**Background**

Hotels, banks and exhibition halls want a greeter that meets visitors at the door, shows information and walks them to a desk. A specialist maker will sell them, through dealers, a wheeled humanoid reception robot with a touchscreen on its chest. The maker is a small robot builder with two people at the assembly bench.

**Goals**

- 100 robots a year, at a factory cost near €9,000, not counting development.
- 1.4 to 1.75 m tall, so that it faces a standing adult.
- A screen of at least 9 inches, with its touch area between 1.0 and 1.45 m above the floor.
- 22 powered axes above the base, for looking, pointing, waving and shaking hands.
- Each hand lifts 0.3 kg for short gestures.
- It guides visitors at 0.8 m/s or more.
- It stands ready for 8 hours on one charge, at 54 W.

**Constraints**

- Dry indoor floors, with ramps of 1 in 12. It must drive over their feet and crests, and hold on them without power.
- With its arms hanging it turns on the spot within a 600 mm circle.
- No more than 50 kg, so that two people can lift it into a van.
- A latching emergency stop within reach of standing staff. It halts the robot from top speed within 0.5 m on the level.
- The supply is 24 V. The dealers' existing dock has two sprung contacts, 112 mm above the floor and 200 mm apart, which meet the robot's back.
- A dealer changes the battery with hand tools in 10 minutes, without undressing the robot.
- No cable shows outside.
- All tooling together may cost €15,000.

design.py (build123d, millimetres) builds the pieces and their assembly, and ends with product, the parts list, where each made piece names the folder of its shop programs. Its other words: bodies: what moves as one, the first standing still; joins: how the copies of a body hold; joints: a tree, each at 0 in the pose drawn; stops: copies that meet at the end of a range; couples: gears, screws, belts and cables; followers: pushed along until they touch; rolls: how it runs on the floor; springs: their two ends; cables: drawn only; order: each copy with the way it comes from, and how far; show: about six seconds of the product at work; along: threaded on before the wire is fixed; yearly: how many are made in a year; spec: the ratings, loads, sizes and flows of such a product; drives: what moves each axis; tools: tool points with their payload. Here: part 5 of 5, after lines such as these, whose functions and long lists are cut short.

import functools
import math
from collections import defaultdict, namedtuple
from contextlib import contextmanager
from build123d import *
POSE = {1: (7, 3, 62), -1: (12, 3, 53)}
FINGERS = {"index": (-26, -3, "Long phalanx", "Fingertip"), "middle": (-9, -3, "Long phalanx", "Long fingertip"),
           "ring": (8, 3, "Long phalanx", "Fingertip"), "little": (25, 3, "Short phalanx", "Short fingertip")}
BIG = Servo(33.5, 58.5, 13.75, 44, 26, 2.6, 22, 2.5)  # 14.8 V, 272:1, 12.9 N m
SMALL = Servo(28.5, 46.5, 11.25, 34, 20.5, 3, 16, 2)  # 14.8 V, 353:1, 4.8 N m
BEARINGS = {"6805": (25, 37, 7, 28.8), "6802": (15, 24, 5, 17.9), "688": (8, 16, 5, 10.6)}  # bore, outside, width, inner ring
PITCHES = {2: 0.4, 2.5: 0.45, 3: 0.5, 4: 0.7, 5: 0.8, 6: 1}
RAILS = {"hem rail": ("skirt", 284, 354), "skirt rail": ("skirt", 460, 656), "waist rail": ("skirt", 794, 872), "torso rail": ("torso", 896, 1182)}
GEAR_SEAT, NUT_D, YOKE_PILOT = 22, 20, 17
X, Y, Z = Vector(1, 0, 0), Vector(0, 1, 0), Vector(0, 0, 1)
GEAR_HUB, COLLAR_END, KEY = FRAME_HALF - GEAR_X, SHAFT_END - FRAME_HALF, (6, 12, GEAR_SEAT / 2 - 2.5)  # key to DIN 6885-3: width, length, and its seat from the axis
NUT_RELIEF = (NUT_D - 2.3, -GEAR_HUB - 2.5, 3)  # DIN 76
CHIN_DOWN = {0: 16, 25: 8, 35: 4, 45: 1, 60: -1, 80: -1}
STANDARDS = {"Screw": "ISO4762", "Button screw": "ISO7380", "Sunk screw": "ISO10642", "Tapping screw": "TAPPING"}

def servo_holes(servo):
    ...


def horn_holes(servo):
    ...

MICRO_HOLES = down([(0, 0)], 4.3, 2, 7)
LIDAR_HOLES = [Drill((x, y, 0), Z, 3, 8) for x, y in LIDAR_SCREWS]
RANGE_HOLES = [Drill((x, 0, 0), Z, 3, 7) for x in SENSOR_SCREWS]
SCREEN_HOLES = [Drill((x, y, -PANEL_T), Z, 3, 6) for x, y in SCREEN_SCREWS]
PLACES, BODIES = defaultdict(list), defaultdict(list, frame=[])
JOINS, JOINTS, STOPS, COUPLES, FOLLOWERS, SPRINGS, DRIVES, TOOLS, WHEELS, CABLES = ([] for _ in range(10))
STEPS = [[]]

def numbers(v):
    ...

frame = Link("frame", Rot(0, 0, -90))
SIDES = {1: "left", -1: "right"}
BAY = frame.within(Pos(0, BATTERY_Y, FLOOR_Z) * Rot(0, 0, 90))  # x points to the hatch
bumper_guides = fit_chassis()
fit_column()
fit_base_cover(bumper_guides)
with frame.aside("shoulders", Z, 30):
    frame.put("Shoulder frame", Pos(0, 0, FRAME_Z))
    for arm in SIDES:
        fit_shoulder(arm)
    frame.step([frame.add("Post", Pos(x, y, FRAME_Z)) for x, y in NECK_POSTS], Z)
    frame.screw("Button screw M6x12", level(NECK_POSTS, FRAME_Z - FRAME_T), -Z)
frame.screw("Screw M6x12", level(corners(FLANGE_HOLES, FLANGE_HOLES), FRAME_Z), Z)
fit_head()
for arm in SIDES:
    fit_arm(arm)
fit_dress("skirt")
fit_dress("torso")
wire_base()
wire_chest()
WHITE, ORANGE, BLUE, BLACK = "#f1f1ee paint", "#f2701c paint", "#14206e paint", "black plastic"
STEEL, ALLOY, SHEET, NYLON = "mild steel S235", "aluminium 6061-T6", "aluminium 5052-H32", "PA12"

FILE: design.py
MADE = {  # material, finish
    (STEEL, "dark grey paint"): ["Chassis plate", "Deck", "Column", "Foot flange", "Top flange", "Hem bar", "Cross bar"],
    (STEEL, "zinc steel"): ["Axle clamp", "Lidar bracket", "Sensor bracket", "Battery tray", "Battery strap", "Neck plate", "Bearing retainer"],
    ("hardened shaft steel", "steel"): ["Guide post"],
    ("stainless steel 303", "stainless steel"): ["Bumper pin", "Idler pin", "Bracket pin"],
    ("steel C45", "blackened steel"): ["Shoulder shaft", "Shoulder gear", "Shoulder pinion", "Pinion pin"],
    (ALLOY, "aluminium"): ["Post", "Wheel carrier", "Shoulder cheek", "Shoulder housing", "Roll bracket", "Twist housing", "Twist hub", "Wrist housing", "Tendon spool"],
    (ALLOY, "black paint"): ["Shoulder yoke", "Forearm horn cheek", "Forearm idler cheek", "Head horn cheek", "Head idler cheek"],
    ("aluminium 7075-T6", "aluminium"): ["Wrist shaft"],
    (SHEET, "aluminium"): ["Shoulder frame", "Arm link", "Board tray"],
    ("brass C360", "brass"): ["Wrist pinion"],
    ("brass C360", "nickel"): ["Dock contact"],
    ("spring steel", "blackened steel"): ["Ride spring", "Bumper spring"],
    ("stainless steel 304", "stainless steel"): ["Finger spring"],  # hard-drawn wire
    ("ABS", WHITE): ["Skirt front", "Skirt back", "Torso front", "Torso back"],
    ("ABS", BLUE): ["Base cover"],
    (NYLON, BLUE): ["Battery hatch"],
    (NYLON, WHITE): ["Bumper", "Speaker grille", "Rear panel"],
    (NYLON, ORANGE): ["Neck collar", "Left neck half", "Right neck half", "Neck plug", "Shoulder hood", "Hood plug", "Outer arm cover", "Inner arm cover",
                      "Left outer forearm", "Left inner forearm", "Right outer forearm", "Right inner forearm"],
    (NYLON, BLACK): ["Shoulder cap", "Horn side elbow", "Idler side elbow", "Forearm rack", "Left palm", "Right palm", "Left palm hatch", "Right palm hatch",
                     "Long phalanx", "Short phalanx", "Long fingertip", "Fingertip", "Short fingertip"],
    (NYLON, "light grey plastic"): ["Bumper guide", "Head carrier", *(f"{hand} {kind}" for kind in RAILS for hand in ("Left", "Right"))],
    ("resin", WHITE): ["Screen housing"],
    ("resin", ORANGE): ["Head shell"],
    ("resin", "#101012 plastic"): ["Visor"],
    ("resin", "#ff2d46 plastic"): ["Eye lens"],
    ("resin", "#ff8f96 plastic"): ["Left light strip", "Right light strip"],
    ("acrylic", "#101012 plastic"): ["Sensor window", "Camera window"],  # smoked
    ("foam", "black foam"): ["Battery pad"],
    ("FR4", "green plastic"): ["Power board", "Servo board", "Eye board"],
}


def bought(name, grams, finish=BLACK, holes=(), **more):
    threads = [{"male": False, "d": h.d, "pitch": PITCHES[h.d], "from": numbers(h.at), "to": numbers(Vector(h.at) + h.way * h.depth)} for h in holes]
    return {"bought": name, "grams": grams, "finish": finish, **({"threads": threads} if threads else {}), **more}


def thread(male, d, pitch, a, b):
    return [{"male": male, "d": d, "pitch": pitch, "from": [0, 0, a], "to": [0, 0, b]}]


LARGE = "bus servo 14.8 V 12.9 N m, steel gearbox 272:1, 12-bit absolute encoder, RS-485"
SMALLER = "bus servo 14.8 V 4.8 N m, steel gearbox 353:1, 12-bit absolute encoder, RS-485"
MICRO = "micro bus servo 6 V 0.44 N m, metal gearbox 205:1, multi-turn magnetic encoder, RS-485"
HUB = "brushless hub motor 5.5 inch 24 V 100 W 5 N m with spring-applied brake 24 V 2 N m, polyurethane tyre, Hall sensors and encoder"
CASTOR, STOP = "swivel castor 60 mm with M10 stem, 50 kg", "emergency stop button 22 mm, latching, two NC contacts, 24 V 6 A"
SWITCH, WING = "plunger switch 24 V 1 A, 7.5 mm travel, opens at 1 mm", "panel plunger switch 8 mm 24 V 1 A, 4 mm travel, opens at 1 mm"
BOUGHT = {
    "Large servo": bought(LARGE, 150, holes=servo_holes(BIG)), "Large servo output": bought(LARGE, 15, "aluminium", horn_holes(BIG)),
    "Small servo": bought(SMALLER, 73, holes=servo_holes(SMALL)), "Small servo output": bought(SMALLER, 9, "aluminium", horn_holes(SMALL)),
    "Micro servo": bought(MICRO, 19), "Micro servo output": bought(MICRO, 2, "brass", MICRO_HOLES),
    "Hub motor stator": bought(HUB, 1550, "aluminium"), "Hub motor wheel": bought(HUB, 1200, "dark grey rubber"),
    "Castor stem": bought(CASTOR, 65, "zinc steel", threads=thread(True, 10, 1.5, 0, 17)), "Castor fork": bought(CASTOR, 110, "zinc steel"), "Castor wheel": bought(CASTOR, 60, "grey rubber"),
    "Battery": bought("lithium battery pack 24 V 20 Ah, 7S4P, with 50 A protection board, thermistor and XT60 plug", 2600, "blue plastic"),
    "Wheel driver": bought("two-channel hub motor driver 24 V 15 A with brake outputs and stop inputs, CAN", 430),
    "Navigation computer": bought("fanless navigation computer 12 V 10 W with nine-axis inertial sensor", 520, "dark grey paint"),
    "Chest computer": bought("single-board computer 12 V 8 W with heat sink, wireless LAN, 4G and audio amplifier", 190, "green plastic"),
    "Servo converter": bought("DC-DC converter 24 V to 14.8 V 20 A", 260, "aluminium"), "Logic converter": bought("DC-DC converter 24 V to 12 V 8 A", 240, "aluminium"),
    "Lidar": bought("360 degree lidar 25 m, 5 V 2 W", 190, holes=LIDAR_HOLES), "Range sensor": bought("infrared time-of-flight depth sensor 5 V, 8 x 8 zones over 45 degrees", 25, holes=RANGE_HOLES),
    "Sonar": bought("ultrasonic sensor 16 mm 5 V", 8), "Cliff sensor": bought("infrared cliff sensor 5 V with switching output", 6),
    "Hand hub": bought("servo bus hub with six sockets, converter 14.8 V to 6 V 6 A and 5 A fuse", 11, "green plastic"),
    "Wing switch": bought(WING, 3), "Wing switch plunger": bought(WING, 0.2),
    "Bump switch": bought(SWITCH, 3), "Bump switch plunger": bought(SWITCH, 0.2, "red plastic"),
    "Touchscreen": bought("10.1 inch capacitive touchscreen 12 V 5 W", 420, "#1c1c1e plastic", SCREEN_HOLES),
    "Camera": bought("USB depth camera module 5 V", 30), "Speaker": bought("loudspeaker 78 mm 4 ohm 10 W", 210),
    "Microphone array": bought("USB four-microphone array 5 V", 14, "green plastic"), "Shoulder lamp": bought("red LED module 15 V 0.2 W", 1, "red plastic"),
    "Stop button": bought(STOP, 45, "red plastic", threads=thread(True, 22, 1, 0, -12)), "Stop button nut": bought(STOP, 4, threads=thread(False, 22, 1, 0, 5)),
    "Main switch": {"bought": "SWITCH rocker"}, "Charge socket": {"bought": "JACK 5.5x2.1"},
    "Guide bush": bought("linear ball bushing LM12LUU, 12 x 21 x 57", 80, "steel"), "Grommet": bought("rubber grommet for a 24 mm hole", 3, "black rubber", material="rubber"),
    "Small grommet": bought("rubber grommet for a 16 mm hole", 2, "black rubber", material="rubber"), "Servo spacer": bought("brass spacer 4 x 2.4 x 12", 0.8, "brass"),
    "Key": bought("parallel key DIN 6885-3 6 x 4 x 12", 2, "steel"), "Finger pin": bought("hinge pin 3 x 14, knurled to 3.3 at one end", 0.8, "stainless steel"),
    "Circlip": bought("circlip DIN 471 25 x 1.2", 2, "blackened steel", flexible=True),
    "Lock nut M10": {"bought": "ISO7040 M10"}, "Nut M6": {"bought": "ISO4032 M6"}, "Shaft nut M20": {"bought": "ISO4035 M20x1.5"}, "Socket nut M8": {"bought": "ISO4035 M8x1"},
    "Visor magnet": {"bought": "MAGNET 8x3"}, "Hood magnet": {"bought": "MAGNET 8x3"},
    "Rivet nut M4": bought("countersunk rivet nut M4, 6 x 10", 1.3, "zinc steel", threads=thread(False, 4, 0.7, -4, -10)),
    "Flange screw M2x6": bought("flanged socket screw M2 x 6 for servo horns, head 5.5", 0.3, "blackened steel", threads=thread(True, 2, 0.4, 0, -6)),
    "Flange screw M6x12": bought("flanged button head socket screw M6 x 12 to ISO 7380-2", 4.5, "blackened steel", threads=thread(True, 6, 1, 0, -12)),
    "Washer M6": {"bought": "ISO7089 M6"}, "E-clip": {"bought": "DIN6799 6"}, "Clinch nut M6": {"bought": "CLINCH M6"},
    "Dress screw M4x10": {"bought": "ISO7380 M4x10", "finish": WHITE},
    "Stop screw M5x8": {"bought": "ISO4762 M5x8"}, "Stop spacer": bought("steel spacer 5 x 3.2 x 3", 0.3, "zinc steel"),
    **{f"Bearing {size} {ring} ring": {"bought": f"BEARING {size}"} for size in BEARINGS for ring in ("inner", "outer")},
    **{name: {"bought": f"{code} {name.split()[-1]}"} for kind, code in {**STANDARDS, "Insert": "INSERT", "Standoff": "STANDOFF"}.items() for name in PLACES if name.rpartition(" ")[0] == kind},
}
PIECES = {name: {"folder": name.lower().replace(" ", "_"), "material": material, "finish": finish} for (material, finish), names in MADE.items() for name in names}
PIECES["Finger spring"]["flexible"] = True
PIECES["Shoulder shaft"]["threads"] = thread(True, NUT_D, 1.5, -GEAR_HUB - 12, NUT_RELIEF[1])


def grip(hand, curl):
    return {f"{hand} {finger}": curl for finger in FINGERS}


# what lowers both arms from the pose in which they are drawn
ARMS_DOWN = {f"{name} {joint}": -turn for side, name in SIDES.items() for joint, turn in (("shoulder pitch", POSE[side][0]), ("elbow", POSE[side][2]))}


product = {
    "name": "Humanoid reception robot with chest screen",
    "yearly": 100,
    "pieces": {**PIECES, **BOUGHT},
    "bodies": dict(BODIES),
    "joins": JOINS,
    "joints": JOINTS,
    "stops": STOPS,
    "couples": COUPLES,
    "followers": FOLLOWERS,
    "springs": SPRINGS,
    "drives": DRIVES,
    "tools": TOOLS,
    "rolls": {"along": frame.way(-Y), "wheels": WHEELS},
    # Rails
    #   24 V battery, 20 Ah, 50 A; the dock contacts (8 A) or the charge socket (3 A) feed it through diodes and a 10 A fuse
    #   24 V wheels, 30 A fuse and 30 A relay: wheel driver (2 x 15 A peak); 4 mm2 wire, XT60 plugs
    #   24 V servos, 15 A fuse and a second 30 A relay: servo converter (13.7 A at its full 20 A)
    #   24 V logic, 5 A fuse straight from the battery, and main switch: logic converter; through the stop button also the relays' coils, the brakes and the precharge
    #   14.8 V 20 A from the servo converter: servo board, which keeps the sum of the servos' currents under that. Each of its seven leads has 0.5 mm2 cores and a 7.5 A fuse:
    #     pitch (5.5 A at stall), roll (5.5 A) and lower arm (twist 2.7 A, elbow 2.7 A, hand 2.1 A) on each side, and neck (2 x 2.7 A); 2 A for eyes and shoulder lamps
    #   6 V 6 A from the fused hub in each forearm: its six finger and wrist servos (4.8 A with all of them stalled)
    #   12 V 8 A from the logic converter: both computers and the screen; 5 V for sensors, camera and microphones comes from the computers' and the driver's ports
    # Stopping
    #   one contact of the stop button drops both relays and the brakes' supply, the other opens the wheel driver's stop input; the arms sink against their gearing
    #   a pilot relay holds the relays in, so they stay out when the button is released; the navigation computer resets it, once it has read both rails dead, and then precharged
    #   the navigation computer lets the wheels drive only while the arms' encoders, which the chest computer passes on, read down; the arms rise only once it stands
    # Drivers, inputs and their cables
    #   hub motors with their Hall sensors, encoders and brakes: wheel driver, one cable through each axle; in use they brake electrically, at 0.5 m/s2
    #   two bump switches, two wing switches and two cliff sensors: the wheel driver's stop inputs, which close the brakes; wheel driver: CAN cable from the navigation computer
    #   lidar, three sonars, and two range sensors that also watch the floor from 0.4 m ahead for steps: navigation computer, one cable each;
    #     a network cable runs up the column to the chest computer
    #   servos: each has its own driver and encoder, on the servo board's RS-485 bus; one cable to each pitch servo, one to neck yaw and on to neck pitch,
    #     and two through each shoulder shaft: to roll, and to twist, elbow and the forearm's hub. All have four cores and plugs at both ends; no brakes, no fans
    #   screen, camera, microphones, loudspeaker and servo board: chest computer, one cable each; eye board and shoulder lamps: the servo board's switches
    # A split braided sleeve keeps each arm's two leads off the shoulder's shaft and yoke; it isn't drawn
    # The ten thin cords are the fingers' tendons, and the white tubes their liners. Each other cable holds all of its cores; twin power leads and flat servo leads are drawn by their thickness
    "cables": CABLES,
    "order": STEPS[0],
    "show": [
        {"move": {"neck yaw": -25, "neck pitch": CHIN_DOWN[25] - 1}, "seconds": 1.2},
        {"move": {"right shoulder pitch": 30, "right elbow": 10, "right arm twist": 12, **grip("right", 45)}, "seconds": 1},
        {"move": {"right elbow": -12, "left shoulder pitch": 60, "left shoulder roll": 35, "left elbow": 30, "left wrist": 70, "left thumb": 50}, "seconds": 1.2},
        {"move": {"right elbow": 12, "left arm twist": -35, "left thumb": 0, "neck yaw": 35, "neck pitch": -12}, "seconds": 0.8},
        {"move": {"right elbow": -8, "left arm twist": 25, "right shoulder roll": 15, "right wrist": -45, **grip("right", 0), **grip("left", 60)}, "seconds": 0.8},
        {"move": {**{d["joint"]: 0 for d in DRIVES if "wheel" not in d["joint"]}, **ARMS_DOWN}, "seconds": 1.6},  # it drives only with its arms down
        {"move": {"roll": 300}, "seconds": 1.2},
        {"move": {"roll": 0}, "seconds": 1.2},
        {"move": dict.fromkeys(ARMS_DOWN, 0), "seconds": 1.2},
    ],
    "spec": {"grams": 38000, "volts": 24, "watts": 54, "run_hours": 8, "size": [None, None, 1586]},
}
